We fit adults who have lost a hand below the elbow, and we want our own multi-grip myoelectric prosthetic hand, the right hand first.
We are a small prosthetics maker, and today we buy such hands in at prices many wearers can't pay.

1. Volume is 200 hands a year. Parts and labour should stay under 2,500 euros a hand. Tooling for the whole hand is capped at 15,000 euros, and two bench technicians do all assembly.
2. It must pass as an adult hand: at most 220 mm from the wrist plug's underside to the longest fingertip, at most 95 mm across the palm without the thumb, and under 550 g with the plug.
3. It plugs into the quick-disconnect ring in our existing sockets: 34 mm ball cage, 38 mm flange, 14 mm plug height, 15 mm coaxial connector. The socket ends at 50 mm diameter, and the hand should continue that line.
4. Battery (7.4 V, 2 Ah), power switch and two electrodes (0 to 5 V each) sit in the socket. Peak draw is at most 8 A.
5. Each finger opens and closes by itself. The thumb moves under power from beside the palm to opposite the fingers, without help from the other hand. Each of these movements takes at most 1 s unloaded.
6. Each digit lifts 0.35 kg at its tip, the fingers held straight. Four fingers together carry a 100 N bag. Holding a grip must not drain the battery.
7. Everyday knocks of about 40 N on any digit should do no damage.
8. A clinic must be able to exchange a finger, or a worn fingertip surface, with hand tools, without soldering or glue.
9. It is worn outdoors from -10 to 45 °C. Dirt and sleeves must stay out of the thumb's root. No ingress rating is required.
10. The wearer needs a status light on the back of the hand.

# The design

**What one straight finger asks of its drive**

The loads on a straight finger set the drives, so I start there. A hand of 200 mm gives a middle finger of 37 mm from knuckle to mid joint and 49 mm from there to the tip. I want one drive a finger, with the mid joint following the knuckle degree for degree. A load on the pad then works against both joints. Its levers are 75.7 mm to the knuckle and 38.7 mm to the mid joint, 114 mm together. 0.35 kg is 3.4 N, so the knuckle needs 0.39 N m.

The bag puts 25 N on each finger. At 20 mm from the knuckle that is 0.5 N m, which is the harder case. Both loads must be held without current, so the drive has to lock itself.

**Where six motors fit**

One large motor with a differential is light, but the fingers must move alone. A gearmotor inside each finger leaves the palm free. A 12 by 10 mm gearmotor with its encoder is 29 mm long, though, and the little finger has only 27.5 mm between its two axes. So the finger drives go into the palm, as bought linear servos with a self-locking 0.5 mm lead screw. Each is 15 mm wide and gives 120 N stalled, 84 N rated and 19 mm/s. Four stand side by side at a pitch of about 20 mm, in a palm 85 mm wide. The control board lies between their rear ends and the wrist.

The rod runs 6.5 mm to the palm's side of the knuckle axis and pulls the finger down through two drag links on a 13.3 mm crank. The shortest lever in the whole bend is 6.5 mm. The fingertip load then needs 0.39 / 0.0065 = 60 N at the rod and the bag 77 N, both under 84 N. The 90° bend uses 15.5 mm of the 20 mm stroke and takes 0.82 s. A much longer lever would lower the force but break the 1 s limit.

The links have a price. At 70° of bend they lean 36.2°, and at stall they push the rod sideways with 120 × tan 36.2° = 88 N. I keep that out of the actuator's nose: the rod's cross pin carries two bronze shoes, which slide in rails broached into the knuckle housing. The links are 0.8 mm hard 301 stainless strip. With 1.2 mm beside each hole, 74 N a link gives 74 / (2 × 1.2 × 0.8) = 39 MPa.

For the mid joint I compare a rigid coupling bar with a cord. A bar also pushes, so a knock on the back of the fingertip would go straight into the drive. A cord only pulls, and the fingertip can fold away. I take a Vectran loop, wound endless from one yarn so that it has no splice, and a torsion spring that straightens the joint. A screw-drawn bar holds its eyes and can be set 1 mm either way.

**A thumb that moves two ways**

The thumb bends with the same servo, built into its metacarpal. The crank is 11 mm and the pad lies 50 mm from the hinge, so it presses with 120 × 11 / 50 = 26 N at mid range and about 22 N fully open. Here the rod's line halves the rise of the crank's arc. The links lean only 5° and push across the rod with 11 N, so this rod needs no rails.

For the swing I could use a sixth servo. Its case is 21.5 mm deep and weighs 22 g with its rod, and a sideways knock would end in its lead screw. A small gearmotor of 10.7 g with a worm takes less room and leaves space for a clutch. One start on an 8 mm worm of module 0.6 has a lead angle of 4.3°, which locks with friction above 0.075. With 40 teeth the thumb swings 72° in 0.77 s unloaded, and has 0.25 N m at the motor's rated torque.

The bronze wheel sits on its hub by a tolerance ring that slips at 0.9 to 1.5 N m. I estimate that a power grip loads the swing with 0.47 N m, still to be tested, so the ring should hold in use. A side knock can put at most 1.5 N m / 12 mm = 125 N on a tooth. After a slip the thumb finds its zero again against a pad in the shell.

The thumb's root moves about two axes, so it needs a loose cover. A moulded bellows takes a cored mould and resists a weak swing drive. I use two panels of coated stretch knit, formed on half lasts, with tucks that pay out as the thumb moves.

**Thirteen nylon shapes and a small tooling budget**

The structure comes to thirteen different plastic pieces. Even at 3,000 euros a mould, injection moulding costs 39,000 euros, far over the cap. Powder-printed PA12 needs no moulds and allows closed sockets and curved skins. Its bores are too rough for joints, so I have them reamed after printing. Moving printed faces keep about 0.25 mm. Hinge pins are turned 303 stainless with a countersunk screw that bottoms in the pin, so the joint can't be pinched.

The cost aim also makes me repeat pieces: one servo five times, one knuckle housing four times, the same links for index and ring finger, one pad mould for four fingertips and one pad core for all five digits. The grip pads are silicone, which stays soft at -10 °C. Each is moulded over its core and held by one M1.6 screw from the back of the digit.

**Fingers that lift out**

Each finger is a finished module. It drops into a cradle in the palm shell, where its round corners sit in a V. The back plate presses it down through a rubber buffer, squeezed by 0.3 mm, so print tolerance doesn't become rattle. Five M2.5 screws hold the plate. The light's lead lies in a loop, so the plate lifts far enough to unplug it.

Every actuator has a four-core lead with its own plug on the board, and its own load switch and 2 A fuse. The firmware switches a drive off 0.3 s after it stops moving, and the screws and the worm are meant to keep the grip. The wrist plug is bought to suit the ring, and four M3 screws fix it to a 50 mm collar. Its lead brings battery, ground and the two electrode signals.

Assembly starts with the inserts in the shell. The finished thumb goes in from the side, and its upper pivot pin drops in after it. The swing drive follows from the back, and the lower pivot screw from the wrist. Then come the wrist plug, the board, the four fingers, the palm pad, the gaiter, and last the back plate with its light.

**Against the brief**

- Length: met, 200 mm of at most 220 mm. Palm: met, 85 mm of at most 95 mm.
- Mass: met. The pieces add up to about 483 g, well under 550 g.
- Wrist fit: met by the bought plug, with its 34 mm cage, 38 mm flange, 14 mm height and 15 mm connector, and the 50 mm collar.
- Peak draw: met, 5 × 1.15 + 0.6 A plus the boards is about 6.5 A, under the 8 A allowed.
- Separate fingers and powered thumb: met. Beside the palm, the thumb closes only 25° past its middle position, where it meets the palm's edge.
- Movement time: met for the fingers, 0.82 s. The thumb's swing takes 0.77 s before the gaiter's drag, which is to be tested.
- Tip load and bag: to be tested. The drive's rated 84 N covers the 60 and 77 N needed before friction, with little to spare for the bag, and the printed pieces have yet to be loaded. The thumb needs only 3.4 × 50 / 9 = 19 N at its rod.
- Holding without current: expected for the fingers and the thumb's bend. The servos are bought as self-locking, and their efficiency of 0.27, under 0.5, agrees with that. Their maker must still confirm that the screws hold the bag's 77 N unpowered. The worm needs a friction above 0.075 under grease, so its locking is to be tested, also under vibration.
- Knocks: from the side, the slipping ring protects the thumb's gears, and its printed hinge and the fingers' printed joints are to be tested. Missed for the fingers, which have no overload release. 40 N on an index finger just off its stop is 40 × 102 / 6.5 = 630 N at the rod. A thumb struck on its pad has the same weakness, with up to 40 × 50 / 9 = 220 N. I left a release out to keep the digits slim. Before any hand goes to a wearer, each of the five servo drives needs one that holds the 120 N stall and gives way before a 40 N knock harms the drive, even if the digits grow thicker. To be worked out are the rod load that harms the servo, which its maker must name, and a spring that yields between 120 N and that load. A damaged finger is exchanged; a damaged thumb drive is a longer repair.
- Exchange of fingers and pads: met, with screws and plugs only. The thumb's drives are harder to reach, since the gaiter is bonded.
- Temperature: to be tested.
- Dirt: the gaiter covers the thumb's root; sealing in use is to be tested. The finger joints are open.
- Status light: met, by a lit hexagon on the back plate.
- Cost and tooling: not costed. Printing, repeated pieces and few moulds serve them. Before release I have to add up parts and labour against 2,500 euros a hand, moulds and lasts against 15,000 euros, and the assembly hours of 200 hands a year against two technicians.

design.py (build123d, millimetres) builds the pieces and their assembly, and ends with product, the parts list, where each made piece names the folder of its shop programs. Its other words: bodies: what moves as one, the first standing still; joins: how the copies of a body hold; joints: a tree, each at 0 in the pose drawn; after: joints that move first; holds_by: the pair that keeps a setting, or hand, or load; stops: copies that meet at the end of a range; loops: pins that close a linkage; couples: gears, screws, belts and cables; springs: their two ends; cables: drawn only; order: each copy with the way it comes from, and how far; show: about six seconds of the product at work; stands: false if it is held, hung or bolted down; mounted: what a wall, door or bench holds; along: threaded on before the wire is fixed; slings: cloth or cord fast to two bodies; bends: pressed aside as the other moves; yearly: how many are made in a year; spec: the ratings, loads, sizes and flows of such a product; drives: what moves each axis; tools: tool points with their payload. Part 1 of 3:

FILE: design.py
"""Myoelectric prosthetic hand, right: four finger modules, a thumb with two drives, and a quick-disconnect wrist."""

import math
from functools import cache

from build123d import *


# ---------------------------------------------------------------- sizes

# Fingers: knuckle (x, y, z), splay, roll, proximal length, distal length
FINGERS = {
    "Index": ((26.1, 11, 113), 1.3, -2, 33, 45),
    "Middle": ((5.2, 11.5, 114), -0.6, 0, 37, 49),
    "Ring": ((-15.7, 11, 112), -3, 3, 33, 45),
    "Little": ((-35.4, 8.5, 106.5), -5, 7, 27.5, 41.5),
}
FINGER_BEND = 90
RUN = 0.25  # between printed faces that move
SEAT = 0.2  # round what lies in a cradle

# A finger's own frame: x across, y toward the back, z toward the tip; pairs are (y, z)
EAR_R, HOOD_Z = 9.2, 1.2
MID_Y, MID_EAR_R, MID_HOOD_Z = 1, 7, -2
TONGUE_HALF, BARREL_R, LIP_Z = 4.8, 5.7, -3.6
EAR_FLAT, MID_EAR_FLAT, EAR_EDGE_R, SHOULDER_FLAT = 6.4, 5.5, 2.2, 6.3  # beyond these x the ears' rims are rounded off, and the shoulders under them bevelled
LIP_Y, LIP_R = -6.8, 4  # the channel's palm wall ends in an arc, on which the bent finger's tendon lies
# z, half width, palm, back, half of the back's flat, depth of its bevel, half of the palm's flat, depth of its bevel
PROXIMAL_ROOT = [(-10, 7.4, -9.4, 15, 4, 4.4, 6.7, 1.2), (0, 8.3, -9.3, 14.6, 4, 4.4, 7, 1.8), (12.5, 7.85, -8.4, 13.4, 3.8, 4.4, 6.3, 2.2)]
PROXIMAL_END = [(-7, 7.1, -6.5, 10.6, 3.5, 4.4, 4.8, 2.6), (8, 6.7, -4.6, 7.8, 3.3, 4.2, 4.4, 2.4)]  # z from the mid joint
# z, half width, palm, back, fullness of back and palm, bevel
DISTAL_ROOT = [(-7.5, 6.8, -7, 9.9, 6, 6, 1.56), (0, 7.4, -7, 9.6, 6, 6, 1.56), (10, 6.9, -6.8, 8.9, 5, 4.4, 1.52)]
DISTAL_TIP = [(-23, 6.35, -6.4, 7, 3.6, 3.1, 1.5), (-15, 6.25, -7.7, 5.1, 2.8, 2.7, 1.6), (-9, 6.05, -9, 3.2, 2.3, 2.4, 1.8), (-5.2, 5.6, -9.4, 1.5, 2.1, 2.2, 2),
              (-2.7, 4.6, -8.8, -0.1, 2, 2, 2), (-1, 3.05, -7.6, -1.8, 2, 2, 2), (-0.25, 1.6, -6.3, -3.2, 2, 2, 2), (0, 0.5, -5.3, -4.3, 2, 2, 2)]  # z from the tip

# Palm: z, x from and to, palm, back, widest line, fullness of the back, the thumb's side and the little finger's side, arch
COLLAR_D, WRIST_Z, COLLAR_TOP = 50, 14, 18.2
PALM = [
    (COLLAR_TOP, -24.9, 24.9, -24.9, 24.9, 0, 2, 2, 2, 0),
    (21.3, -26.2, 27.2, -24.8, 25.1, 0.5, 2.05, 2.05, 1.95, 0),
    (24, -28, 30.3, -24.5, 25.2, 1.5, 2.15, 2.15, 1.95, 0),
    (28.7, -31.9, 34.2, -23.9, 25.4, 3, 2.35, 2.35, 2, 0.2),
    (33.5, -35.9, 36, -23.2, 25.6, 4.5, 2.6, 2.5, 2.05, 0.4),
    (38.4, -38.9, 36.8, -22.3, 25.8, 6, 2.9, 2.7, 2.15, 0.7),
    (46, -41.6, 37.3, -20.6, 26, 9, 3.2, 3, 2.3, 1),
    (56, -43.9, 37.8, -18, 26.2, 12, 3.7, 3.5, 2.6, 1.5),
    (70, -45.6, 37.9, -13.6, 26.4, 14, 4.2, 4.1, 3.2, 2),
    (85, -46.8, 37.9, -8.9, 26.4, 15, 4.5, 4.8, 4.1, 2.4),
    (97, -47.1, 37.8, -5.8, 26.4, 15, 4.6, 5.2, 4.6, 2.8),
    (118, -46.6, 37.5, -2.5, 26.2, 15, 4.6, 5.2, 4.6, 2.8),
]
KNUCKLE_LINE = [(-52, 103.2), (-26, 110.4), (-5, 113.8), (15, 114.2), (43, 111.6)]  # (x, z) of the back plate's edge
KNUCKLE_DROP = [(-14, -10), (12, -5.2), (32, 2.6)]  # (y, z): how the top falls toward the palm
PARTING_Y, PLATE_Z = 13, 25.5

# Palm pad and gaiter rim, (x, z); for the ribs' ends, x from and to
PAD_DEPTH, RIB_HEIGHT, RIB_W, RIB_PITCH, RIB_TOP_Z = 1.1, 0.6, 3.7, 8.4, 95.4
RIB_ENDS = [(-21.2, 34.8), (-41.8, 34.8), (-41.2, 34.8), (-40.4, 3.2), (-39.2, -2), (-37.6, -5.1), (-35, -6.3), (-30.5, -8.7)]
PAD_TOP = [(-43.6, 94), (-23.5, 95.6), (-21.3, 99.3), (-5.5, 100.3), (-3.3, 101.2), (13.5, 101.3), (17.5, 100.7), (35.8, 100.3), (35.8, 73.1)]
PAD_CURVE = [(25, 73.1), (12.6, 70.5), (2, 63), (-3, 52.6), (-4.7, 42), (-6.5, 36), (-12, 32.2), (-20, 31.2), (-28, 32.4), (-35, 39), (-39.6, 49), (-42, 63), (-43.3, 80)]
RIM_DEPTH, RIM_HEIGHT, RIM_TOP, RIM_BOTTOM, RIM_BACK = 0.8, 0.3, 72.1, 25, 8
BEAD_WIDE, BEAD_HIGH, BEAD_ASIDE, BEAD_END = 0.8, 0.6, 0.5, 0.66  # the shell's bead between rim and pad; it ends at this share of the rim's curve
RIM_CURVE = [(25, RIM_TOP), (13, 69.5), (2.8, 62.4), (-2, 52.4), (-3.1, 42), (-1.4, 34.6), (3, 28.9), (9, 25.8), (16, RIM_BOTTOM)]

# Thumb's own frame: x out from the swing axis, y toward the back, z as in the hand; pairs are (x, z)
SWING_AT, THUMB_ANGLE, THUMB_SWING, THUMB_BEND = (17, -6), -14, 72, 30
# z, x from and to, half width, fullness
THUMB = [(78, 27.2, 46.2, 8.8, 2.4), (82.5, 28, 46.6, 8.8, 2.4), (87, 28.9, 47.3, 8.8, 2.4), (92, 29.6, 47.4, 8.8, 2.4), (97, 29.8, 47.2, 8.7, 2.4), (102, 29.5, 47, 8.7, 2.3), (107, 29.5, 46.9, 8.5, 2.2),
         (111.5, 30.4, 46.8, 7.8, 2.1), (114, 31.3, 46.6, 7.1, 2), (116.3, 32.7, 46.1, 6.1, 2), (118.7, 35.8, 44.8, 4.1, 2), (119.9, 38.4, 43, 2.1, 2), (120.3, 40.2, 41.4, 0.6, 2)]

# Gaiter: each section runs from a point on the web's side to one on the outside; then its depth to the palm's side and to the back, and its fullness
GAITER_WALL, FOLD_HEIGHT, PLEAT_HEIGHT = 0.4, 0.3, 1.5
GAITER = [
    (2, -9, 55, 2, -13, 43, 5.5, 5, 2.2),
    (9, -9, 65, 9, -15, 33.5, 9.4, 11, 2.5),
    (17, -9, 69.5, 17, -16, 30.8, 11.6, 15, 2.6),
    (26, -8.5, 70.7, 27, -13, 30.3, 14.8, 15, 2.6),
    (34, -9, 70.8, 37.5, -9.5, 31, 17, 13.8, 2.5),
    (38, -10.5, 71.3, 48.2, -12.7, 38.1, 14.6, 12.8, 2.5),
    (39.8, -11.6, 73, 56.5, -15.4, 48.3, 12.2, 11.6, 2.5),
    (41.2, -12.1, 75.5, 61.2, -17, 61.5, 10.6, 10.4, 2.5),
    (42.6, -12.4, 79, 62.1, -17.2, 73, 9.7, 9.7, 2.5),
    (44.3, -12.8, 83.8, 62.3, -17.3, 81.5, 9.3, 9.3, 2.4),
]
GAITER_SECTIONS, PLAIN_ROOT, FOLDS, PLEAT = 96, 40, [74, 77, 87, 90], 52  # the sections at which the plain root ends, the folds stand, and the pleat on the back
# Tucks, which run inward from the web and fade out on the palm's side: section, depth at the web, depth on the back, fullness of the back
TUCKS, TUCK_GAP, TUCK_FADE, TUCK_ROOM = [(55, 4.5, 4.5, 1.8), (64, 4, 2.5, 2.4), (75, 3.5, 2, 2.5), (85, 3, 2, 2.5)], 0.3, 1.5, 0.6
SEAM_LAP = 4  # the two panels lap in the thumb's middle plane, and their flanges butt
STITCH_PITCH, STITCH_LONG, STITCH_D, STITCH_ASIDE = 2.2, 1.4, 0.7, 0.75

# Linear actuator, a bought unit with its origin where the rod leaves the case
CASE_LONG, CASE_WIDE, CASE_NARROW, CASE_PALM, CASE_STEP, CASE_BACK = 33.5, 15, 11.6, -5.5, 3.5, 16
NOSE_D, NOSE_LONG, ROD_D, ROD_LONG, ROD_EYE, EYE_D = 6.6, 2, 5, 31, 2.5, 2
MOUNT_Y, MOUNT_DEEP, MOUNT_WALL, MOUNT_SEAT = 8, 4.5, 3, 4  # the M3 hole in its front face, the wall that it is screwed to, and that wall under the screw's head
LEAD_STEP_Z, LEAD_STEP = -11.5, 0.9  # the lead leaves at this step in the case's back, and lies behind it
MOTOR_RPM, MOTOR_STALL, MOTOR_AMPS, ACTUATOR_GEARS, SCREW_LEAD, EFFICIENCY = 27500, 2.95, 1.15, 12, 0.5, 0.27  # at 7.4 V; N mm; the screw locks itself
ACTUATOR_NEWTONS = round(2 * math.pi * MOTOR_STALL * ACTUATOR_GEARS * EFFICIENCY / SCREW_LEAD)
ACTUATOR_RATED = round(0.7 * ACTUATOR_NEWTONS)  # for a fifth of the time; a grip is held without current
ACTUATOR_SPEED = round(MOTOR_RPM / 60 / ACTUATOR_GEARS * SCREW_LEAD)

# Knuckle housing and its linkage
ROD_Y, CASE_Z = -6.5, -19
SOCKET_Z, STEP_Z, SOCKET_WALL, SOCKET_R, CASE_END = -27.5, -17.5, 1.5, 7, 0.6  # CASE_END: the room behind the actuator, so that only the housing bears on the cradle
CHEEK_IN, CHEEK_OUT, CHEEK_R, ROOF_R, SHOULDER_Z = 3.6, 5.8, 9.5, 8.5, HOOD_Z - 0.05
CHEEK_PALM = [(-9.7, -9), (-11.3, -10.8)]  # the cheeks deepen toward the socket, where the rails bear most
HOUSING_BACK, HOUSING_PALM, HOUSING_HALF = 12, ROD_Y + CASE_PALM - SOCKET_WALL, CASE_WIDE / 2 + SOCKET_WALL
CRANK, LINK_LONG, LINK_THICK, LINK_X, SLOT_END = (-4.5, 12.5), 11.5, 0.8, 2.6, 16
REAMED_D, LINK_PIN_HOLE = 2, 3.2
SHOE_LONG, SHOE_HIGH, SHOE_THICK, SHOE_R, SHOE_BORE, SHOE_X, RAIL_PLAY = 9, 2.8, 0.8, 0.2, 1.5, 3.45, 0.04  # the rod pin's shoulders hold the shoes at SHOE_X
TIE_Z, TIE_THICK = -13, 1.4  # behind the links' sweep a floor ties the two rails together
RAIL_X, RAIL_HIGH, RAIL_R = SHOE_X + SHOE_THICK + RAIL_PLAY, SHOE_HIGH + 2 * RAIL_PLAY, SHOE_R + RAIL_PLAY
BUFFER_D, BUFFER_HIGH, BUFFER_SUNK, BUFFER_Z = 6, 1.5, 1, -22.5  # the back plate squeezes it by a fifth
NOTCH_Z, NOTCH_HALF, NOTCH_BEVEL = -10, 8.7, (1.1, 1.7)

# Tendon and return spring
TENDON_D, ANCHOR, GROOVE_R, GROOVE_HALF, MOUTH_HALF = 1.2, (-1, 9), 3.7, 1.9, 2.45
# The tendon's two eyes lie on a square bar, which a screw draws along a slot in the housing's cheeks
TENSIONER_AT, TENSIONER_ANGLE, TENSIONER_BAR, TENSIONER_HALF, TENSIONER_TRAVEL, TENSIONER_SEAT = (3.5, 4.3), -55, 3, 5.7, 1, 10
WAIST_D, WAIST_X, WAIST_WIDE, WASHER = 2.8, 2.05, 1.5, (2.2, 5, 0.3)  # ISO 7089 M2: bore, outside, thickness
YARN_D, YARN_LAPS = 0.3, 6  # the tendon is wound from one yarn
TENDON_RATIO = 1  # mid joint to knuckle over the whole bend; halfway the mid joint leads by 5 degrees
WINDOW_END, ANCHOR_BOSS_R, ANCHOR_FREE = 9.8, 2.6, 6  # the anchor pin lies bare between two bosses
WIRE, COIL_R, COILS, COIL_PITCH, LEG, PRELOAD = 0.5, 2.2, 7, 0.55, 8, 45
COIL_LONG = COILS * COIL_PITCH

# Barrel pins: bore, width over the heads, thread, pitch, head (that of the ISO 10642 screw), hexagon socket
KNUCKLE_PIN, LINK_PIN, MID_PIN = (4.5, 16.5, 3, 0.5, 6.72, 2), (3.2, 15.5, 2, 0.4, 4.48, 1.5), (3.2, 14.2, 2, 0.4, 4.48, 1.5)
PIN_PLAY, PIN_SCREW_LONG = 0.03, 2  # the screw's length and the tapped depth, in diameters
KEY_PLAY, KEY_RELIEF = 0.04, 0.6  # of a hexagon socket, which is as deep as it is wide: across its flats, and the pilot hole below it

# Grip pads: the line that parts pad and link, and the core that the pad is moulded over
PAD_SCREW, PAD_TILT = (-5, -10.3), 8  # (y, z from the tip)
PAD_ROOT, PAD_TIP = [(-8.2, -24.1), (-6.2, -23.6), (-4.8, -22.5)], [(-5.6, -2.2), (-4.2, 0.3)]
PAD_FLAT = (-9.6, 5.6)  # along the seat, from the screw
PAD_RIBS, PAD_RIB_W, PAD_RIB_HEIGHT = [(-4.7, 7), (-8.5, 8.6)], 2.2, 0.45  # z from the tip, length
THUMB_PAD_X, THUMB_PAD_SCREW_Z, THUMB_PAD_FLAT = 36, 103, (97.6, 106)
THUMB_PAD_ROOT, THUMB_PAD_TIP = [(28, 90.4), (32.3, 91.5), (35.1, 94.2)], [(37, 110.5), (39, 115.5), (40.1, 121)]
THUMB_RIBS, THUMB_RIB_W = [(108.8, 11), (112.6, 10), (116, 7.5)], 2.4  # z, length
CORE_LONG, CORE_SHORT, CORE_WIDE, CORE_THICK, CORE_BOSS_D, CORE_BOSS_HIGH, CORE_SEAT = 9.5, 5.5, 7.2, 1.6, 4.8, 4.6, 6.2
CORE_LIP, CORE_HOLES, CORE_KEY = (1.1, 0.8), (4, 7), (1.6, 4, 2.5)  # the lip's width and thickness; the key's width, reach and height

# Thumb mechanism
# The rod's line halves the rise of the crank's arc, so the links lean by 5 degrees at most and the rod needs no rails.
HINGE, THUMB_CRANK, THUMB_LINK_LONG, THUMB_ROD_Z, THUMB_CASE_X = (31, 53), (31, 42), 8.5, 42.7, 11.5
HINGE_R, THUMB_EAR_R, HEEL_R, HEEL_ANGLES = 6, 7, 8.3, (-105, -65)
HEEL_WEB_R = 7.5  # the front edge of the web between the heels, under which the closed thumb's links pass
FORK_DEEP, FORK_R = 9.5, 2.5  # the slot between the metacarpal's cheeks, from the hinge, and the radius at its root
CLEVIS_HALF, CLEVIS_HEAD_D, CLEVIS_END, CLEVIS_PLAY, CLIP_GROOVE, CLIP_D, CLIP_THICK = LINK_X + LINK_THICK + 0.05, 3.5, 0.8, 0.04, 1.5, 4, 0.4  # DIN 6799
CARRIER_REAR, CARRIER_WALL, BRIDGE_Z, CARRIER_TOP, BRIDGE_R, BLEND_LONG = -10, 1.5, 60.1, 63.4, 5.4, 5
SWEEP_R = math.hypot(CASE_LONG - THUMB_CASE_X, CASE_WIDE / 2)  # of the actuator's rear corners
BUSH_BORE, BUSH_D, BUSH_LONG, BUSH_FLANGE_D, BUSH_FLANGE, JOURNAL_PLAY, END_PLAY = 4, 5.5, 3, 9.5, 0.75, 0.04, 0.1
PIVOT_THREAD, PIVOT_PITCH, PIVOT_THREAD_LONG, PIVOT_RELIEF, PIVOT_JOURNAL, PIVOT_HEAD_D, PIVOT_HEAD, PIVOT_KEY = 5, 0.8, 5, 1.2, 11, 5.9, 3, 2
PIVOT_SEATS, PIVOT_PIN_HEAD, PIVOT_SLOT_Z, KEEPER_ASIDE = (18, 70.5), 7, 75.5, 0.7  # z under the heads of the lower pivot, a screw, and of the upper, a pin that goes in through a slot
PIVOT_LIFT = PIVOT_SLOT_Z - PIVOT_SEATS[1] + PIVOT_JOURNAL + 0.5
LEVER_R, LEVER_BACK, LEVER_STEP = 2.7, 8, 5.7  # the phalanx's lever: its eye, and how far its root reaches outward and down from the hinge
OPENING_X, THUMB_LEAD_X, BAY_FLOOR = 5, -5, 29.3

# Swing drive, in a frame of its own on the swing axis: x along the worm, y toward it
# The worm's lead angle is 4.3 degrees, so it locks itself.
DRIVE_ANGLE, MODULE, WHEEL_TEETH, WORM_D, BACKLASH = 10, 0.6, 40, 8, 0.04  # the backlash comes off each of the two
WORM_Z, WHEEL_THICK, HUB_HIGH, WHEEL_SCREW_R, WHEEL_SCREW_SUNK = 31.7, 4, 2, 5.5, 0.4
# The wheel sits on its hub by a tolerance ring, a clutch that slips at 0.9 to 1.5 N m: twice a power grip, and 125 N at most on a tooth and on the worm's clip.
WHEEL_HUB_D, WHEEL_BORE, RING_GRIP, SLIP_NM, HUB_CHAMFER = 17, 18, 0.06, (0.9, 1.5), 0.3  # RING_GRIP: by which the ring's waves are squeezed, inside and outside
WHEEL_Z, CARRIER_Z, WHEEL_ROOM = WORM_Z - WHEEL_THICK / 2, WORM_Z + WHEEL_THICK / 2, MODULE * (WHEEL_TEETH / 2 + 1) + 0.5
WORM_LEAD, LEAD_ANGLE, GEAR_CENTRES = math.pi * MODULE, math.degrees(math.atan(MODULE / WORM_D)), (MODULE * WHEEL_TEETH + WORM_D) / 2
WORM_HALF, WORM_HUB_D, WORM_START, WORM_SHOULDER, WORM_BORE_DEEP, SET_SCREW_X = 4, 6.4, -8.3, 6.5, 9, -6.2
WORM_CLIP, WORM_END = (3.2, 7, 0.6), 1.2  # DIN 6799: groove, outside, thickness
WORM_GROOVE_X = WORM_SHOULDER + 2 * BUSH_LONG + END_PLAY
GEARMOTOR_X, GEARMOTOR_WIDE, GEARMOTOR_HIGH, GEARMOTOR_PARTS, SHAFT_D, SHAFT_FLAT, SHAFT_LONG = -9.2, 12, 10, (9, 15, 5), 3, 1, 9  # size N20: gears, motor, encoder
GEARMOTOR_RPM, GEARMOTOR_RATED, GEARMOTOR_PEAK, GEARMOTOR_AMPS, WORM_EFFICIENCY = 625, 0.021, 0.03, 0.6, 0.3  # N m, the peak at the driver's current limit
DRIVE_Z, DRIVE_REAR, DRIVE_WALL, TONGUE_R, DRIVE_SCREW_AT, DRIVE_LUG = 25.7, -31, 1.5, 5.5, (-27.5, 41.5), 3

# Back plate, light and boards, (x, z)
PLATE_SCREWS = [(16, 100.8, 0), (-5.2, 100.8, 0), (-26.2, 95.3, 7), (32, 54.5, 0), (-37.5, 49.5, 0)]  # and the lean of each
PLATE_SEAT, PLATE_WALL, PEGS = 4.5, 1.8, [(-30.5, 35), (33.8, 46)]
LIGHT_AT, LIGHT_OUT, LIGHT_IN, LIGHT_TOP, LIGHT_FLOOR, BORDER_TOP_R, BORDER_FOOT_R, BORDER_FOOT = (-5.2, 67.6), 19.4, 13, 27.6, 23.5, 20.4, 26.5, 23
FIELD_R, FIELD_BEVEL, FIELD_DEEP = 11.6, 0.9, 0.5  # the sunk field amid the light
RING_LEAD, RING_LEAD_PITCH = (2.6, 14), 1.27  # the wire holes in the ring board, on its side toward the wrist
RING_THICK = 1
BOARD_THICK, BOARD_Y, BOARD_SCREWS, BOARD_REST = 1.6, 17.7, [(-19.3, 55.2), (28.2, 46.8)], (-1.5, 43.6)
BOARD_OUTLINE = [(-23, 34), (-19, 34), (-19, 30.5), (-5, 30.5), (-5, 35), (23, 35), (23, 43.4), (31, 43.4), (31, 50.2), (27, 50.2), (27, 58.6), (-23, 58.6)]
# Sockets on the control board: x, z, and the way that the lead leaves
SOCKETS = {"Index": (22, 55, 90), "Middle": (6, 55, 90), "Ring": (-11, 55, 90), "Little": (-19.4, 47, 180), "Thumb": (19.2, 40, 0), "Swing": (-19.4, 38.7, 180), "Wrist": (5.2, 39.6, 270), "Light": (-5.2, 38.6, 90)}
# Rooms inside the palm: x, y and z from and to
BOARD_ROOM = (-33, 32, 10, 22.3, 27.6, 62.5)
PLATE_RELIEFS = [(-43, 33.5, 10, 17.5, 58, 90), (-33, 25, 10, 19.3, 58, 91), (LIGHT_AT[0] - 2, LIGHT_AT[0] + 6, 20, 24, 51.3, 55.8), (-4, 9, 10, 21.5, 25, 30)]
SHELL_WALL, HOLLOWS = 3.2, [(-33, -8.6, -30, -5, 40, 56), (-22, -8.6, -6, 14, 48, 51), (-36, -8.6, -30, -5, 58, 77), (-9, 11, -30, -2, 65, 80)]
CRADLE_WINDOW = (-2.3, 2.3, -17, -10, -46, -36)  # in a finger's frame; it lets the powder out
CRADLE_GAP = (-26, -22, -1, 14, 83, 90)
LEAD_WAYS = [(-4, 9, -3, 21.5, 20.5, 26), (24, 32, -6, 14, 37, 42.5), (24, 31.5, -6, 9, 42, 58.5), (-27.5, -20, 0, 14, 35, 43)]

# Quick-disconnect wrist, a bought unit that mates with the usual myoelectric socket ring
CAGE_D, CAGE_Z, CAGE_TOP, FLANGE_D, FLANGE_Z, FLANGE_TOP, RACE_D, COAX_D = 34, 0.9, 9.2, 38, 10.4, 13, 30.4, 15
BALLS, BALL_D, BALL_R, BALL_Z, BALL_PHASE = 20, 2.5, 16.3, 5.3, 5
WRIST_SCREW_R, WRIST_SCREW_SEAT = 11.5, 10


def turned(point, angle):
    """A pair (y, z) of a finger, or (x, z) of the thumb, after bending by that angle."""
    c, s = math.cos(math.radians(angle)), math.sin(math.radians(angle))
    return point[0] * c - point[1] * s, point[0] * s + point[1] * c


def rod_z(bend):
    """Where a finger's rod pin stands."""
    y, z = turned(CRANK, bend)
    return z - math.sqrt(LINK_LONG ** 2 - (y - ROD_Y) ** 2)


def thumb_rod_x(bend):
    x, z = turned((THUMB_CRANK[0] - HINGE[0], THUMB_CRANK[1] - HINGE[1]), bend)
    return HINGE[0] + x - math.sqrt(THUMB_LINK_LONG ** 2 - (HINGE[1] + z - THUMB_ROD_Z) ** 2)


# ---------------------------------------------------------------- sculpted bodies

def eased(rows, count, measure):
    """Rows at even steps, on curves that pass through the given rows and never overshoot them."""
    steps = [measure(a, b) for a, b in zip(rows, rows[1:])]
    rates = [[(v - u) / h for u, v in zip(a, b)] for a, b, h in zip(rows, rows[1:], steps)]
    slopes = [rates[0], *([2 * p * q / (p + q) if p * q > 0 else 0 for p, q in zip(a, b)] for a, b in zip(rates, rates[1:])), rates[-1]]
    out = []
    for i in range(count):
        s, k = i * sum(steps) / (count - 1), 0
        while k < len(steps) - 1 and s > steps[k]:
            s, k = s - steps[k], k + 1
        t, h = s / steps[k], steps[k]
        out.append([(1 + 2 * t) * (1 - t) ** 2 * a + t * (1 - t) ** 2 * h * p + t * t * (3 - 2 * t) * b + t * t * (t - 1) * h * q
                    for a, b, p, q in zip(rows[k], rows[k + 1], slopes[k], slopes[k + 1])])
    return out


def along_z(a, b):
    return math.hypot(b[0] - a[0], max(abs(v - u) for u, v in zip(a[1:4], b[1:4])))


def oval(back, palm, bevel=None, heel=None, count=32):
    """Points round a section that fills the square from -1 to 1. back, palm: 2 an ellipse, 6 nearly square; heel: the palm's left half, if it differs; bevel takes off the back's corners."""
    points = []
    for k in range(count):
        u, v = math.sin(2 * math.pi * k / count), math.cos(2 * math.pi * k / count)
        n = back if v > 0 else heel if heel and u < 0 else palm
        size = (abs(u) ** n + abs(v) ** n) ** (1 / n)
        if bevel:
            size = (size ** 20 + (max(abs(u) + v, 0) / bevel) ** 20) ** (1 / 20)
        points.append((u / size, v / size))
    return points


def skin(sections, seam=0):
    """A smooth solid through closed curves, which start at the point numbered seam."""
    return Solid.make_loft([Wire([Edge.make_spline(points[seam:] + points[:seam], periodic=True, parameters=list(range(len(points) + 1)))]) for points in sections])


def rib(body, start, end, toward, wide, high, count=32):
    """A flat-topped rib with round ends and edges. It lies where the line from start to end, moved along toward, meets the body."""
    start, run, sunk, sections = Vector(start), Vector(end) - Vector(start), 0.2, []
    for k in range(count):
        share = (1 - math.cos(math.pi * (k + 0.5) / count)) / 2
        at, normal = body.find_intersection_points(Axis(start + run * share, toward))[0]
        full = math.sqrt(1 - max(1 - min(share, 1 - share) * run.length / (wide / 2), 0) ** 2)
        side = normal.cross(run).normalized() * (full * wide / 2)
        sections.append([at + side * u + normal * (v * (high + sunk) * math.sqrt(full) - sunk) for u, v in oval(4, 4, count=16)])
    return skin(sections, seam=8)


@cache
def palm_body(grown=0.0):
    """The palm from the collar up, grown or shrunk by so much."""
    rows, sections = eased(PALM, 30, along_z), []
    for k, row in enumerate(rows):
        a, b = rows[max(k - 1, 0)], rows[min(k + 1, len(rows) - 1)]
        x0, x1, y0, y1 = (row[i] + (-grown if i % 2 else grown) * math.hypot(1, (b[i] - a[i]) / (b[0] - a[0])) for i in range(1, 5))
        mid, back, palm, heel, arch = row[5:]
        sections.append([Vector((x0 + x1 + u * (x1 - x0)) / 2, mid + v * (y1 - mid if v > 0 else mid - y0) - arch * ((0.4 - u) / 1.4) ** 2, row[0]) for u, v in oval(back, palm, heel=heel, count=40)])
    return skin(sections)


@cache
def palm_outside():
    """The palm with its collar, its top cut to the line of the knuckles."""
    cuts = []
    for y, drop in KNUCKLE_DROP:
        edge = Edge.make_spline([Vector(x, y, z + drop) for x, z in KNUCKLE_LINE])
        corners = [edge @ 1, Vector(KNUCKLE_LINE[-1][0], y, 130), Vector(KNUCKLE_LINE[0][0], y, 130), edge @ 0]
        cuts.append(Wire([edge, *(Edge.make_line(a, b) for a, b in zip(corners, corners[1:]))]))
    with BuildPart() as palm:
        add(palm_body())
        add(Solid.make_loft(cuts), mode=Mode.SUBTRACT)
        fillet([e for e in palm.edges() if e.bounding_box().min.Z > 80], 1.2)
        with Locations((0, 0, WRIST_Z)):
            Cylinder(COLLAR_D / 2, COLLAR_TOP - WRIST_Z, align=ON_BASE)
        fillet(palm.edges().sort_by(Axis.Z)[0], 1)
    return palm.part


@cache
def proximal_body(length):
    """The proximal link's outside: flat on back and palm, bevelled between."""
    with BuildPart() as body:
        for z, half, palm, back, back_flat, back_bevel, palm_flat, palm_bevel in PROXIMAL_ROOT + [(length + r[0], *r[1:]) for r in PROXIMAL_END]:
            side = [(palm_flat, palm), (half, palm + palm_bevel), (half, back - back_bevel), (back_flat, back)]
            with BuildSketch(Plane.XY.offset(z)) as section:
                Polygon(*side, *[(-x, y) for x, y in side[::-1]], align=None)
                fillet(section.vertices(), 1.2)
        loft()
    return body.part


@cache
def distal_body(length):
    """The distal link's outside with its pad, from the mid joint to the tip."""
    rows = eased(DISTAL_ROOT + [(length + r[0], *r[1:]) for r in DISTAL_TIP], 34, along_z)
    return skin([[Vector(u * half, (back + palm + v * (back - palm)) / 2, z) for u, v in oval(*shape, count=40)] for z, half, palm, back, *shape in rows])


@cache
def thumb_body():
    """The thumb's outside with its pad, above the gaiter."""
    rows = eased(THUMB, 28, along_z)
    return skin([[Vector((x0 + x1 + v * (x1 - x0)) / 2, -u * half, z) for u, v in oval(full, full, count=24)] for z, x0, x1, half, full in rows])


def gaiter_rows(count):
    return eased(GAITER, count, lambda a, b: (math.dist(a[:3], b[:3]) + math.dist(a[3:6], b[3:6])) / 2)


def gaiter_plane(row):
    """The plane of one of the gaiter's sections; it faces the thumb's tip."""
    web, out = Vector(row[0], 0, row[2]), Vector(row[3], 0, row[5])
    return Plane(web, x_dir=out - web, z_dir=(out - web).cross(Vector(0, 1, 0)))


@cache
def gaiter_body(inside=False, smooth=False, lapped=False):
    """The gaiter's outside with its folds and its pleat, or the room in it. lapped: the back panel, which dips under the other at both seams."""
    rows, sections = gaiter_rows(GAITER_SECTIONS // 4 if smooth else GAITER_SECTIONS), []
    for k, row in enumerate(rows):
        fold = 0 if smooth else sum(FOLD_HEIGHT * math.exp(-(k - at) ** 2) for at in FOLDS)
        pleat = 0 if smooth else PLEAT_HEIGHT * math.exp(-((k - PLEAT) / 2) ** 2)
        grown = fold - inside * GAITER_WALL
        web, out, (palm, back, full) = Vector(*row[:3]), Vector(*row[3:6]), row[6:]
        half = (out - web) / 2 + (out - web).normalized() * (grown - lapped * GAITER_WALL)
        sections.append([(web + out) / 2 + half * u + Vector(0, v * ((back + pleat * v * v if v > 0 else palm) + grown), 0) for u, v in oval(full, full, count=24)])
    if inside:  # the room runs out past both ends
        sections[0] = [p - Vector(0.5, 0, 0) for p in sections[0]]
        sections[-1] = [p + gaiter_plane(GAITER[-1]).z_dir * 0.5 for p in sections[-1]]
    return skin(sections if smooth else sections[:PLAIN_ROOT:4] + sections[PLAIN_ROOT:], seam=3)


def tuck(section, web_deep, back_deep, back_full, layers=0.0):
    """A tuck's plane, which lies square to the seams, and the outline of its bottom, so many layers of cloth further in."""
    row, toward = gaiter_rows(GAITER_SECTIONS)[section], (THUMB_PLACE * facing(0, 0)).z_axis.direction
    web, out, (palm, back, full), sunk = Vector(*row[:3]), Vector(*row[3:6]), row[6:], layers * GAITER_WALL
    plane = Plane(web, x_dir=toward.cross(out - web).cross(toward), z_dir=(out - web).cross(toward))
    start, end = web_deep + sunk, (out - web).length + TUCK_FADE - sunk
    points = [plane.from_local_coords(((start + end + u * (end - start)) / 2, v * ((back - back_deep if v > 0 else palm + 2 * TUCK_FADE) - sunk))) for u, v in oval(back_full, full, count=24)]
    return plane, points[6:] + points[:6]


def tuck_cuts(layers):
    """What the tucks take from a body that lies so many layers of cloth under the gaiter's outside."""
    cuts, half = [], TUCK_GAP / 2 + layers * GAITER_WALL
    for sizes in TUCKS:
        plane, bottom = tuck(*sizes, layers)
        blade = Face(Wire.make_polygon([plane.from_local_coords(p) for p in ((-3, -25), (50, -25), (50, 25), (-3, 25))]), [Wire([Edge.make_spline(bottom, periodic=True)])])
        cuts.append(Solid.extrude(Pos(plane.z_dir * -half) * blade, plane.z_dir * 2 * half))
    return cuts


def tuck_room():
    """The waist in the thumb's neck, in which the tucks lie"""
    layers, frames, bottoms = 2 + TUCK_ROOM / GAITER_WALL, [], []
    for sizes, side in zip(TUCKS, (-1, *[0] * (len(TUCKS) - 2), 1)):
        plane, bottom = tuck(*sizes, layers)
        shift = plane.z_dir * side * (TUCK_GAP / 2 + layers * GAITER_WALL)
        frames.append(Wire.make_polygon([plane.from_local_coords(p) + shift for p in ((-1, -25), (50, -25), (50, 25), (-1, 25))]))
        bottoms += [Wire([Edge.make_spline([p + shift * step for p in bottom], periodic=True, parameters=list(range(len(bottom) + 1)))]) for step in {-1: (1.2, -1), 0: (0,), 1: (-1, 1.2)}[side]]
    return Solid.make_loft(frames, ruled=True) - Solid.make_loft(bottoms, ruled=True)


def finger_place(name):
    at, splay, roll = FINGERS[name][:3]
    return Pos(*at) * Rot(0, splay, 0) * Rot(0, 0, roll)


def mid_place(name):
    return finger_place(name) * Pos(0, MID_Y, FINGERS[name][3])


THUMB_PLACE, DRIVE_PLACE = Pos(*SWING_AT) * Rot(0, 0, THUMB_ANGLE), Pos(*SWING_AT) * Rot(0, 0, DRIVE_ANGLE)
ON_BASE = (Align.CENTER, Align.CENTER, Align.MIN)


# ---------------------------------------------------------------- features that several pieces share

def lathed(points):
    """The solid of revolution about z through points (r, z)."""
    return Solid.revolve(Face(Wire.make_polygon([(r, 0, z) for r, z in points])), 360, Axis.Z)


def pin_bore(pin):
    """The bore of a barrel pin along z, countersunk at both ends."""
    bore, width, _, _, head, _ = pin
    side = [(bore / 2, width / 2 - (head - bore) / 2), (head / 2, width / 2), (head / 2, width / 2 + 2), (0, width / 2 + 2)]
    return lathed([(r, -z) for r, z in side[::-1]] + side)


def ear_edges(radius, flat, start, sweep):
    """What rounds off the outer rims of a link's two ears, from the angle start through sweep; 0 is the back, and 180 the palm."""
    with BuildPart() as edge:
        with BuildSketch(Plane.XY.rotated((start, 0, 0))):
            with Locations((flat, radius - EAR_EDGE_R)):
                Rectangle(EAR_EDGE_R + 1, EAR_EDGE_R + 0.2, align=(Align.MIN, Align.MIN))
                Circle(EAR_EDGE_R + 0.02, mode=Mode.SUBTRACT)
        revolve(axis=Axis.X, revolution_arc=sweep)
    return [edge.part, edge.part.mirror(Plane.YZ)]


def across(y, z, x=0):
    """A place on a finger whose z axis runs across it."""
    return Location(Plane((x, y, z), x_dir=(0, 1, 0), z_dir=(1, 0, 0)))


def facing(x, z, y=0, way=1):
    """A place whose z axis points to the back, or with way -1 to the palm."""
    return Location(Plane((x, y, z), x_dir=(1, 0, 0), z_dir=(0, way, 0)))


def block(x0, x1, y0, y1, z0, z1):
    return Solid.make_box(x1 - x0, y1 - y0, z1 - z0, Plane((x0, y0, z0)))


def key_socket(key):
    """A hexagon socket and its pilot hole, from z = 0 upward."""
    with BuildPart() as socket:
        with BuildSketch():
            RegularPolygon((key + KEY_PLAY) / 2, 6, major_radius=False)
        extrude(amount=key)
        add(lathed([(0, 0), (key / 2, 0), (key / 2, key + KEY_RELIEF), (0, 1.3 * key + KEY_RELIEF)]))
    return socket.part


def pad_screw_bore():
    """Pocket for a pad core's boss and key, and the screw's hole and counterbore from the back."""
    wide, reach, high = CORE_KEY
    bore = lathed([(0, -1), (CORE_BOSS_D / 2 + 0.15, -1), (CORE_BOSS_D / 2 + 0.15, CORE_BOSS_HIGH), (0.9, CORE_BOSS_HIGH), (0.9, CORE_SEAT), (1.7, CORE_SEAT), (1.7, 14), (0, 14)])
    return bore + block(-wide / 2 - 0.1, wide / 2 + 0.1, -reach - 0.3, 0, -1, high + 0.3)


def mount_bore(reach):
    """In an actuator's frame: the holes of its nose and of its screw, and the room for that screw's head and key."""
    screw = lathed([(0, -1), (1.7, -1), (1.7, MOUNT_SEAT), (3, MOUNT_SEAT), (3, reach), (0, reach)])
    return [Pos(0, MOUNT_Y) * screw, Solid.make_cylinder(NOSE_D / 2 + 0.1, MOUNT_WALL)]


def case_section(grown=0.0, back=CASE_BACK):
    """The actuator's outline across its rod."""
    with BuildSketch() as section:
        with Locations((0, CASE_STEP - grown)):
            RectangleRounded(CASE_WIDE + 2 * grown, back - CASE_STEP + 2 * grown, 1, align=(Align.CENTER, Align.MIN))
        with Locations((0, CASE_PALM - grown)):
            RectangleRounded(CASE_NARROW + 2 * grown, 15, 3, align=(Align.CENTER, Align.MIN))
    return section.sketch


def gear_outline(teeth):
    """The outline of involute teeth; the first points along x."""
    pitch_r = MODULE * teeth / 2
    base, root, tip = pitch_r * math.cos(math.radians(20)), pitch_r - 1.25 * MODULE, pitch_r + MODULE
    involute = lambda r: math.tan(a := math.acos(min(base / r, 1))) - a
    half = lambda r: (math.pi * MODULE / 2 - BACKLASH) / (2 * pitch_r) + involute(pitch_r) - involute(r)
    at = lambda r, k, side: Vector(r * math.cos(a := 2 * math.pi * k / teeth + side * half(r)), r * math.sin(a))
    edges = []
    for k in range(teeth):
        edges += [Edge.make_three_point_arc(at(root, k, -1), at(pitch_r, k, -1), at(tip, k, -1)), Edge.make_line(at(tip, k, -1), at(tip, k, 1)),
                  Edge.make_three_point_arc(at(tip, k, 1), at(pitch_r, k, 1), at(root, k, 1)), Edge.make_line(at(root, k, 1), at(root, k + 1, -1))]
    return Wire(edges)


def polar(radius, angle, about=(0, 0)):
    x, y = turned((radius, 0), angle)
    return about[0] + x, about[1] + y


TENSIONER_PLACE = across(*TENSIONER_AT) * Rot(0, 0, TENSIONER_ANGLE)  # on a finger; x points to its screw's head
TENSIONER_SCREW = TENSIONER_PLACE * Pos(TENSIONER_SEAT, 0) * Rot(0, 90, 0)
THUMB_CASE_PLACE, WORM_PLACE = across(0, THUMB_ROD_Z, THUMB_CASE_X), across(GEAR_CENTRES, WORM_Z)  # on the thumb, and on the swing drive

# ---------------------------------------------------------------- finger module

def make_knuckle_housing():
    with BuildPart() as housing:
        # socket for the actuator; its step bears on the cradle
        with BuildSketch(Plane.XY.offset(SOCKET_Z)):
            add(socket_section())
        extrude(amount=STEP_Z - SOCKET_Z)
        chamfer(housing.faces().sort_by(Axis.Z)[-1].edges(), 1)
        # nose; the straight finger's hood stops on its shoulder
        with BuildSketch(Plane.YZ):
            Circle(CHEEK_R)
            Polygon((0, STEP_Z - 1.2), (HOUSING_BACK, STEP_Z - 1.2), (HOUSING_BACK, SHOULDER_Z), (0, SHOULDER_Z), (-CHEEK_R, 0), *CHEEK_PALM, (CHEEK_PALM[-1][0], STEP_Z - 1.2), align=None)
        nose = extrude(amount=CHEEK_OUT, both=True, mode=Mode.PRIVATE)
        add(nose.fillet(0.5, [e for e in nose.edges() if abs(e.center().X) > CHEEK_OUT - 0.1 and e.center().Z > STEP_Z - 1]))
        # channel between the cheeks, under a roof on the back; the seats of the actuator's and the tensioner's screws stand in it
        with BuildSketch(Plane.YZ):
            Circle(ROOF_R)
            seat, nose_top = CASE_Z + MOUNT_SEAT, ROD_Y + NOSE_D / 2 + 0.3
            Polygon((-14, STEP_Z), (nose_top, STEP_Z), (nose_top, seat), (4.8, seat), (7, -2), (0, 0), turned((14, 0), 50), (-14, 14), align=None)
            with Locations(polar(TENSIONER_SEAT - 1.5, TENSIONER_ANGLE, TENSIONER_AT)):
                Rectangle(7, 6, rotation=TENSIONER_ANGLE, mode=Mode.SUBTRACT)
        extrude(amount=CHEEK_IN, both=True, mode=Mode.SUBTRACT)
        with BuildSketch(Plane((0, ROD_Y, CASE_Z))):
            add(case_section(0.1))
        extrude(amount=SOCKET_Z - CASE_Z, mode=Mode.SUBTRACT)
        add([Pos(0, ROD_Y, CASE_Z) * bore for bore in mount_bore(-CASE_Z)], mode=Mode.SUBTRACT)
        # broached rails of the slide shoes, and slots for the drag links: the actuator goes in and comes out with its pin, links and shoes on it
        with BuildSketch(Plane((0, ROD_Y, CASE_Z))):
            RectangleRounded(2 * RAIL_X, RAIL_HIGH, RAIL_R)
        extrude(amount=CHEEK_R - CASE_Z, mode=Mode.SUBTRACT)
        slot = block(LINK_X - 0.7, CHEEK_IN, ROD_Y - ROD_EYE - RUN, CRANK[0] + LINK_PIN_HOLE / 2 + 1.5, CASE_Z, seat)
        add([slot, slot.mirror(Plane.YZ)], mode=Mode.SUBTRACT)
        add(block(-CHEEK_IN, CHEEK_IN, CHEEK_PALM[-1][0], CHEEK_PALM[-1][0] + TIE_THICK, STEP_Z, TIE_Z))
        # bore of the knuckle pin, and the tensioner's slot, which the link's ears shut
        with BuildSketch(Plane.YZ):
            Circle(KNUCKLE_PIN[0] / 2)
            with Locations(TENSIONER_AT):
                Rectangle(TENSIONER_BAR + 2 * TENSIONER_TRAVEL, TENSIONER_BAR + SEAT, rotation=TENSIONER_ANGLE)
        extrude(amount=CHEEK_OUT, both=True, mode=Mode.SUBTRACT)
        add(TENSIONER_SCREW * lathed([(0, -6), (1.1, -6), (1.1, -WASHER[2]), (WASHER[1] / 2 + 0.2, -WASHER[2]), (WASHER[1] / 2 + 0.2, 10), (0, 10)]), mode=Mode.SUBTRACT)
        # recess of the buffer
        with Locations(facing(0, BUFFER_Z, HOUSING_BACK)):
            Hole(BUFFER_D / 2 + 0.4, BUFFER_SUNK)
    return housing.part


def socket_section(grown=0.0, back=HOUSING_BACK):
    """The outline of the knuckle housing's socket."""
    with BuildSketch() as section:
        with Locations((0, HOUSING_PALM - grown)):
            Rectangle(2 * (HOUSING_HALF + grown), back - HOUSING_PALM + 2 * grown, align=(Align.CENTER, Align.MIN))
        fillet(section.vertices().group_by(Axis.Y)[0], SOCKET_R + grown)
        fillet(section.vertices().group_by(Axis.Y)[-1], 2.8 + grown)
    return section.sketch


def make_proximal(length):
    mid = Plane.YZ.shift_origin((0, MID_Y, length))
    with BuildPart() as link:
        add(proximal_body(length))
        # side outline: ears and hood at the knuckle, barrel at the mid joint
        with BuildSketch(Plane.YZ):
            Circle(EAR_R)
            Polygon((-12, -1), (0, 0), (EAR_R - 0.3, 0), (EAR_R + 1, HOOD_Z), (18, HOOD_Z), (18, length + MID_HOOD_Z - 0.05), (MID_Y, length + MID_HOOD_Z - 0.05), (MID_Y, length + LIP_Z), (-12, length + LIP_Z), align=None)
            with Locations((MID_Y, length)):
                Circle(BARREL_R)
        extrude(amount=12, both=True, mode=Mode.INTERSECT)
        add(ear_edges(EAR_R, EAR_FLAT, 185, 175), mode=Mode.SUBTRACT)
        # fork round the housing's nose
        with BuildSketch(Plane.YZ):
            Circle(CHEEK_R + 0.5)
            Polygon((-14, -14), (18, -14), (18, HOOD_Z), (0, HOOD_Z), (0, CHEEK_R + 0.5), (-14, CHEEK_R + 0.5), align=None)
        extrude(amount=CHEEK_OUT + RUN, both=True, mode=Mode.SUBTRACT)
        # slots of the drag links
        for side in (1, -1):
            with Locations((side * (LINK_X + LINK_THICK / 2), CRANK[0] + 3.2, SLOT_END)):
                Box(LINK_THICK + 0.4, 12, 9, align=(Align.CENTER, Align.MAX, Align.MAX), mode=Mode.SUBTRACT)
        # shoulders for the distal link's ears
        for side in (1, -1):
            with BuildSketch(mid.offset(side * TONGUE_HALF)) as shoulder:
                Circle(MID_EAR_R + 0.3)
                Polygon((-12, -MID_EAR_R - 0.6), (0, -MID_EAR_R - 0.3), (0, 0), (6, -4), (12, -3), (12, 9), (-12, 9), align=None)
            extrude(amount=side * 5, mode=Mode.SUBTRACT)
            for beyond in (0, 2):
                with BuildSketch(mid.offset(side * (SHOULDER_FLAT + beyond))):
                    with Locations((0, -beyond)):
                        add(shoulder.sketch_local)
            loft(mode=Mode.SUBTRACT)
        # the tendon's channel, with its rounded lip and its groove round the barrel; toward the knuckle it is wider
        past_pin = (CRANK[0] + LINK_PIN[0] / 2 + 0.9 - MID_Y, CRANK[1] + 1.5 - length)
        lip_centre = polar(LIP_R, 230, (LIP_Y, LIP_Z))
        with BuildSketch(mid) as channel:
            with BuildLine():
                lip = CenterArc(lip_centre, LIP_R, 10, 40)
                Polyline(lip @ 0, past_pin, (-2.4, 7 - length), (4.8, 7 - length), (-1.6, -5), (0, 0), (0, 8), (-9, 8), (-9, LIP_Z), lip @ 1)
            make_face()
            Circle(GROOVE_R, mode=Mode.SUBTRACT)
        extrude(amount=GROOVE_HALF, both=True, mode=Mode.SUBTRACT)
        with BuildSketch(mid):
            add(channel.sketch_local)
            with Locations((0, -10)):
                Rectangle(30, 30, align=(Align.CENTER, Align.MIN), mode=Mode.SUBTRACT)
        extrude(amount=MOUTH_HALF, both=True, mode=Mode.SUBTRACT)
        # room for the spring, open toward the tip, and the seat of its leg
        with BuildSketch(mid):
            Circle(COIL_R + WIRE + 0.05)
            Polygon((-COIL_R - WIRE - 0.05, 0), (COIL_R + WIRE + 0.05, 0), (COIL_R + WIRE + 0.05, 8), (-8, 8), (-8, 1.6), (-COIL_R - WIRE - 0.05, 1.6), align=None)
        extrude(amount=COIL_LONG / 2 + WIRE, both=True, mode=Mode.SUBTRACT)
        with Locations((-COIL_LONG / 2, MID_Y + COIL_R + WIRE / 2, length)):
            Box(2 * WIRE, 1.4, LEG + 0.5, align=(Align.CENTER, Align.MAX, Align.MAX), mode=Mode.SUBTRACT)
        add([across(0, 0) * pin_bore(KNUCKLE_PIN), across(*CRANK) * pin_bore(LINK_PIN)], mode=Mode.SUBTRACT)
        with BuildSketch(mid):
            Circle(MID_PIN[0] / 2)
        extrude(amount=TONGUE_HALF + 1, both=True, mode=Mode.SUBTRACT)
    return link.part


def pad_seat():
    """Where a finger pad's core lies, from the tip: z toward the back, y toward the knuckle."""
    return Pos(0, *PAD_SCREW) * Rot(PAD_TILT, 0, 0) * facing(0, 0)


@cache
def pad_side(reach=20):
    """All that lies on the pad's side of the line that parts it from the distal link, from the tip."""
    along = turned((0, 1), PAD_TILT)
    root, tip = ((PAD_SCREW[0] + s * along[0], PAD_SCREW[1] + s * along[1]) for s in PAD_FLAT)
    with BuildPart() as side:
        with BuildSketch(Plane.YZ):
            with BuildLine():
                Spline(*PAD_ROOT, root, tangents=((1, 0.25), along))
                Line(root, tip)
                Spline(tip, *PAD_TIP, tangents=(along, (0.6, 0.8)))
                Polyline(PAD_TIP[-1], (PAD_TIP[-1][0], reach), (-8 - reach, reach), (-8 - reach, PAD_ROOT[0][1] - reach / 3), PAD_ROOT[0])
            make_face()
        extrude(amount=reach + 4, both=True)
    return side.part


def make_distal(length):
    with BuildPart() as link:
        add(distal_body(length))
        # side outline: ears and hood
        with BuildSketch(Plane.YZ):
            Circle(MID_EAR_R - 0.1)
            Polygon((-14, 0), (0, 0), (0, MID_HOOD_Z), (14, MID_HOOD_Z), (14, length + 1), (-14, length + 1), align=None)
        extrude(amount=12, both=True, mode=Mode.INTERSECT)
        add(ear_edges(MID_EAR_R - 0.1, MID_EAR_FLAT, 180, 162), mode=Mode.SUBTRACT)
        # fork round the barrel, and the window to the tendon's anchor; its ceiling carries the spring's leg
        with BuildSketch(Plane.YZ):
            Circle(BARREL_R + 0.3)
            ceiling = COIL_R + WIRE / 2
            Polygon((-12, -9), (12, -9), (12, MID_HOOD_Z), (ceiling, MID_HOOD_Z), (ceiling, ANCHOR[1] + 3.3), (-3.6, ANCHOR[1] + 3.3), (-5.2, WINDOW_END - 1.5), (-12, WINDOW_END - 1.5), align=None)
        extrude(amount=TONGUE_HALF + RUN, both=True, mode=Mode.SUBTRACT)
        with BuildSketch(Plane.XZ):
            with Locations((0, WINDOW_END)):
                RectangleRounded(2 * (TONGUE_HALF + RUN), 6, 1.2, align=(Align.CENTER, Align.MAX))
        extrude(amount=12, mode=Mode.SUBTRACT)
        for side in (1, -1):
            with BuildSketch(Plane(across(*ANCHOR, side * ANCHOR_FREE / 2))):
                Circle(ANCHOR_BOSS_R)
            extrude(amount=side * (TONGUE_HALF + 2 * RUN - ANCHOR_FREE / 2))
        add([across(0, 0) * pin_bore(MID_PIN), across(*ANCHOR) * pin_bore(MID_PIN)], mode=Mode.SUBTRACT)
        # seat and screw of the pad
        add(Pos(0, 0, length) * pad_side(), mode=Mode.SUBTRACT)
        add(Pos(0, 0, length) * pad_seat() * pad_screw_bore(), mode=Mode.SUBTRACT)
    return link.part


@cache
def finger_pad_outside():
    """The fingertip with the pad's ribs, from the tip."""
    length = FINGERS["Index"][4]
    body = Pos(0, 0, -length) * distal_body(length)
    with BuildPart() as tip:
        add(body)
        for z, long in PAD_RIBS:
            add(rib(body, (-long / 2, -20, z), (long / 2, -20, z), (0, 1, 0), PAD_RIB_W, PAD_RIB_HEIGHT, 14))
    return tip.part


def make_pad(outside, side, seat):
    """A grip pad, moulded over a core, which lies at the origin."""
    with BuildPart() as pad:
        add(seat.inverse() * outside)
        add(seat.inverse() * side, mode=Mode.INTERSECT)
        add(make_pad_core(), mode=Mode.SUBTRACT)
    return pad.part


def make_finger_pad():
    return make_pad(finger_pad_outside(), pad_side(), pad_seat())


def make_pad_core():
    """The silicone runs behind the plate's lip and fills its countersunk holes, which locks the pad on; the key keeps the core from turning."""
    (lip, lip_thick), (key, key_reach, key_high) = CORE_LIP, CORE_KEY
    with BuildPart() as core:
        for inset, top in ((lip, 0), (0, lip_thick - CORE_THICK)):
            with BuildSketch(Plane.XY.offset(top)):
                with Locations((0, (CORE_LONG - CORE_SHORT) / 2)):
                    SlotOverall(CORE_LONG + CORE_SHORT - 2 * inset, CORE_WIDE - 2 * inset, rotation=90)
            extrude(amount=-CORE_THICK - top)
        with Locations(*[(0, y) for y in CORE_HOLES]):
            CounterSinkHole(0.7, 1.2, counter_sink_angle=60)
        Cylinder(CORE_BOSS_D / 2, CORE_BOSS_HIGH, align=ON_BASE)
        chamfer(core.edges().sort_by(Axis.Z)[-1], 0.3)
        add(block(-key / 2, key / 2, -key_reach, 0, 0, key_high))
        with Locations((0, 0, CORE_BOSS_HIGH)):
            Hole(1.3, 4.2)  # M1.6 heat-set insert
    return core.part


def link_eyes(long, *bores):
    """A link's two eyes: x, radius and hole."""
    return [(x, bore / 2 + 1.2, bore) for x, bore in zip((0, long), bores)]


def make_link(long, *bores):
    """Hard strip; its eyes are greased, and swing on their pins."""
    (_, small, _), (_, large, _) = eyes = link_eyes(long, *bores)
    lean = math.degrees(math.asin((large - small) / long))
    with BuildPart() as link:
        with BuildSketch():
            a, b = turned((0, small), lean), turned((0, large), lean)
            with BuildLine():
                Line(a, (long + b[0], b[1]))
                ThreePointArc((long + b[0], b[1]), (long + large, 0), (long + b[0], -b[1]))
                Line((long + b[0], -b[1]), (a[0], -a[1]))
                ThreePointArc((a[0], -a[1]), (-small, 0), a)
            make_face()
            for x, _, hole in eyes:
                with Locations((x, 0)):
                    Circle(hole / 2, mode=Mode.SUBTRACT)
        extrude(amount=LINK_THICK)
    return link.part


def make_drag_link():
    return make_link(LINK_LONG, EYE_D, LINK_PIN_HOLE)


def make_slide_shoe():
    """A length of flat wire with round edges, which spreads the links' side force over the greased rail."""
    with BuildPart() as shoe:
        with BuildSketch(Plane.XZ):
            RectangleRounded(SHOE_HIGH, SHOE_THICK, SHOE_R, align=(Align.CENTER, Align.MIN))
        extrude(amount=SHOE_LONG / 2, both=True)
        Hole(SHOE_BORE / 2)
    return shoe.part


def rod_pin_profile():
    """The rod pin's outline (r, z) from one end to a shoulder; z = 0 lies amid the rod."""
    shank, stub, end = (EYE_D - PIN_PLAY) / 2, (SHOE_BORE - PIN_PLAY) / 2, SHOE_X + SHOE_THICK - 0.1
    return [(stub - 0.1, end), (stub, end - 0.1), (stub, SHOE_X), (shank, SHOE_X)]


def make_rod_pin():
    """A slip fit in rod, links and shoes. Its shoulders keep the shoes off the links, and the rails keep the shoes on it."""
    half = rod_pin_profile()
    with BuildPart() as pin:
        with BuildSketch(Plane.XZ):
            Polygon((0, half[0][1]), *half, *[(r, -z) for r, z in half[::-1]], (0, -half[0][1]), align=None)
        revolve(axis=Axis.Z)
    return pin.part


def make_tensioner():
    with BuildPart() as bar:
        Box(TENSIONER_BAR, TENSIONER_BAR, 2 * TENSIONER_HALF)
        with BuildSketch(Plane.XZ):
            with Locations((WAIST_D / 2, WAIST_X), (WAIST_D / 2, -WAIST_X)):
                Rectangle(TENSIONER_BAR, WAIST_WIDE, align=(Align.MIN, Align.CENTER))
        revolve(axis=Axis.Z, mode=Mode.SUBTRACT)
        with Locations(Plane.YZ):
            Hole(1)  # M2
    return bar.part


def pin_sizes(pin):
    """A barrel pin's shank radius, length, head radius, the height at which its cone meets the shank, the mouth's radius, and the tapped and drilled depths."""
    bore, width, thread, pitch, head, _ = pin
    shank, mouth, tapped = (bore - PIN_PLAY) / 2, thread / 2 + 0.25, PIN_SCREW_LONG * thread
    return shank, width - (head / 2 - mouth), head / 2 - 0.2, head / 2 - shank, mouth, tapped, tapped + 3 * pitch


def make_pin(pin):
    """A barrel pin with its head on z = 0; the screw bottoms in its mouth, so that the joint isn't pinched, and a second key holds the pin meanwhile."""
    thread, pitch = pin[2:4]
    shank, long, head, cone, mouth, tapped, drilled = pin_sizes(pin)
    core = (thread - pitch) / 2
    with BuildPart() as barrel:
        with BuildSketch(Plane.XZ):
            Polygon((0, 0), (head, 0), (head, 0.2), (shank, cone), (shank, long - 0.3), (shank - 0.1, long), (mouth, long), (thread / 2, long - mouth + thread / 2), (thread / 2, long - tapped),
                    (core, long - tapped), (core, long - drilled), (0, long - drilled - 0.6 * core), align=None)
        revolve(axis=Axis.Z)
        add(key_socket(pin[5]), mode=Mode.SUBTRACT)
    return barrel.part


def make_return_spring():
    with BuildPart() as spring:
        with BuildSketch(Plane.YZ):
            Circle(COIL_R + WIRE / 2)
            Circle(COIL_R - WIRE / 2, mode=Mode.SUBTRACT)
        extrude(amount=(COIL_LONG + WIRE) / 2, both=True)
        for side in (1, -1):
            with BuildSketch(Plane((side * COIL_LONG / 2, COIL_R, 0))):
                Circle(WIRE / 2 - 0.005)
            extrude(amount=side * LEG)
    return spring.part


def make_actuator_case():
    with BuildPart() as case:
        extrude(case_section(), amount=LEAD_STEP_Z)
        extrude(case_section(back=CASE_BACK - LEAD_STEP), amount=-CASE_LONG)
        Cylinder(NOSE_D / 2, NOSE_LONG, align=ON_BASE)
        with Locations((0, 0, NOSE_LONG)):
            Hole(ROD_D / 2 + 0.05, CASE_LONG)
        with Locations((0, MOUNT_Y)):
            Hole(1.5, MOUNT_DEEP)
    return case.part


def make_actuator_rod():
    with BuildPart() as rod:
        Box(ROD_D, 2 * ROD_EYE, 2 * ROD_EYE)
        chamfer(rod.edges().filter_by(Axis.X).group_by(Axis.Z)[-1], 0.7)
        with BuildSketch(Plane.XY.offset(-ROD_EYE)):
            Circle(ROD_D / 2)
        extrude(amount=ROD_EYE - ROD_LONG)
        with BuildSketch(Plane.YZ):
            Circle(EYE_D / 2)
        extrude(amount=ROD_D, both=True, mode=Mode.SUBTRACT)
    return rod.part
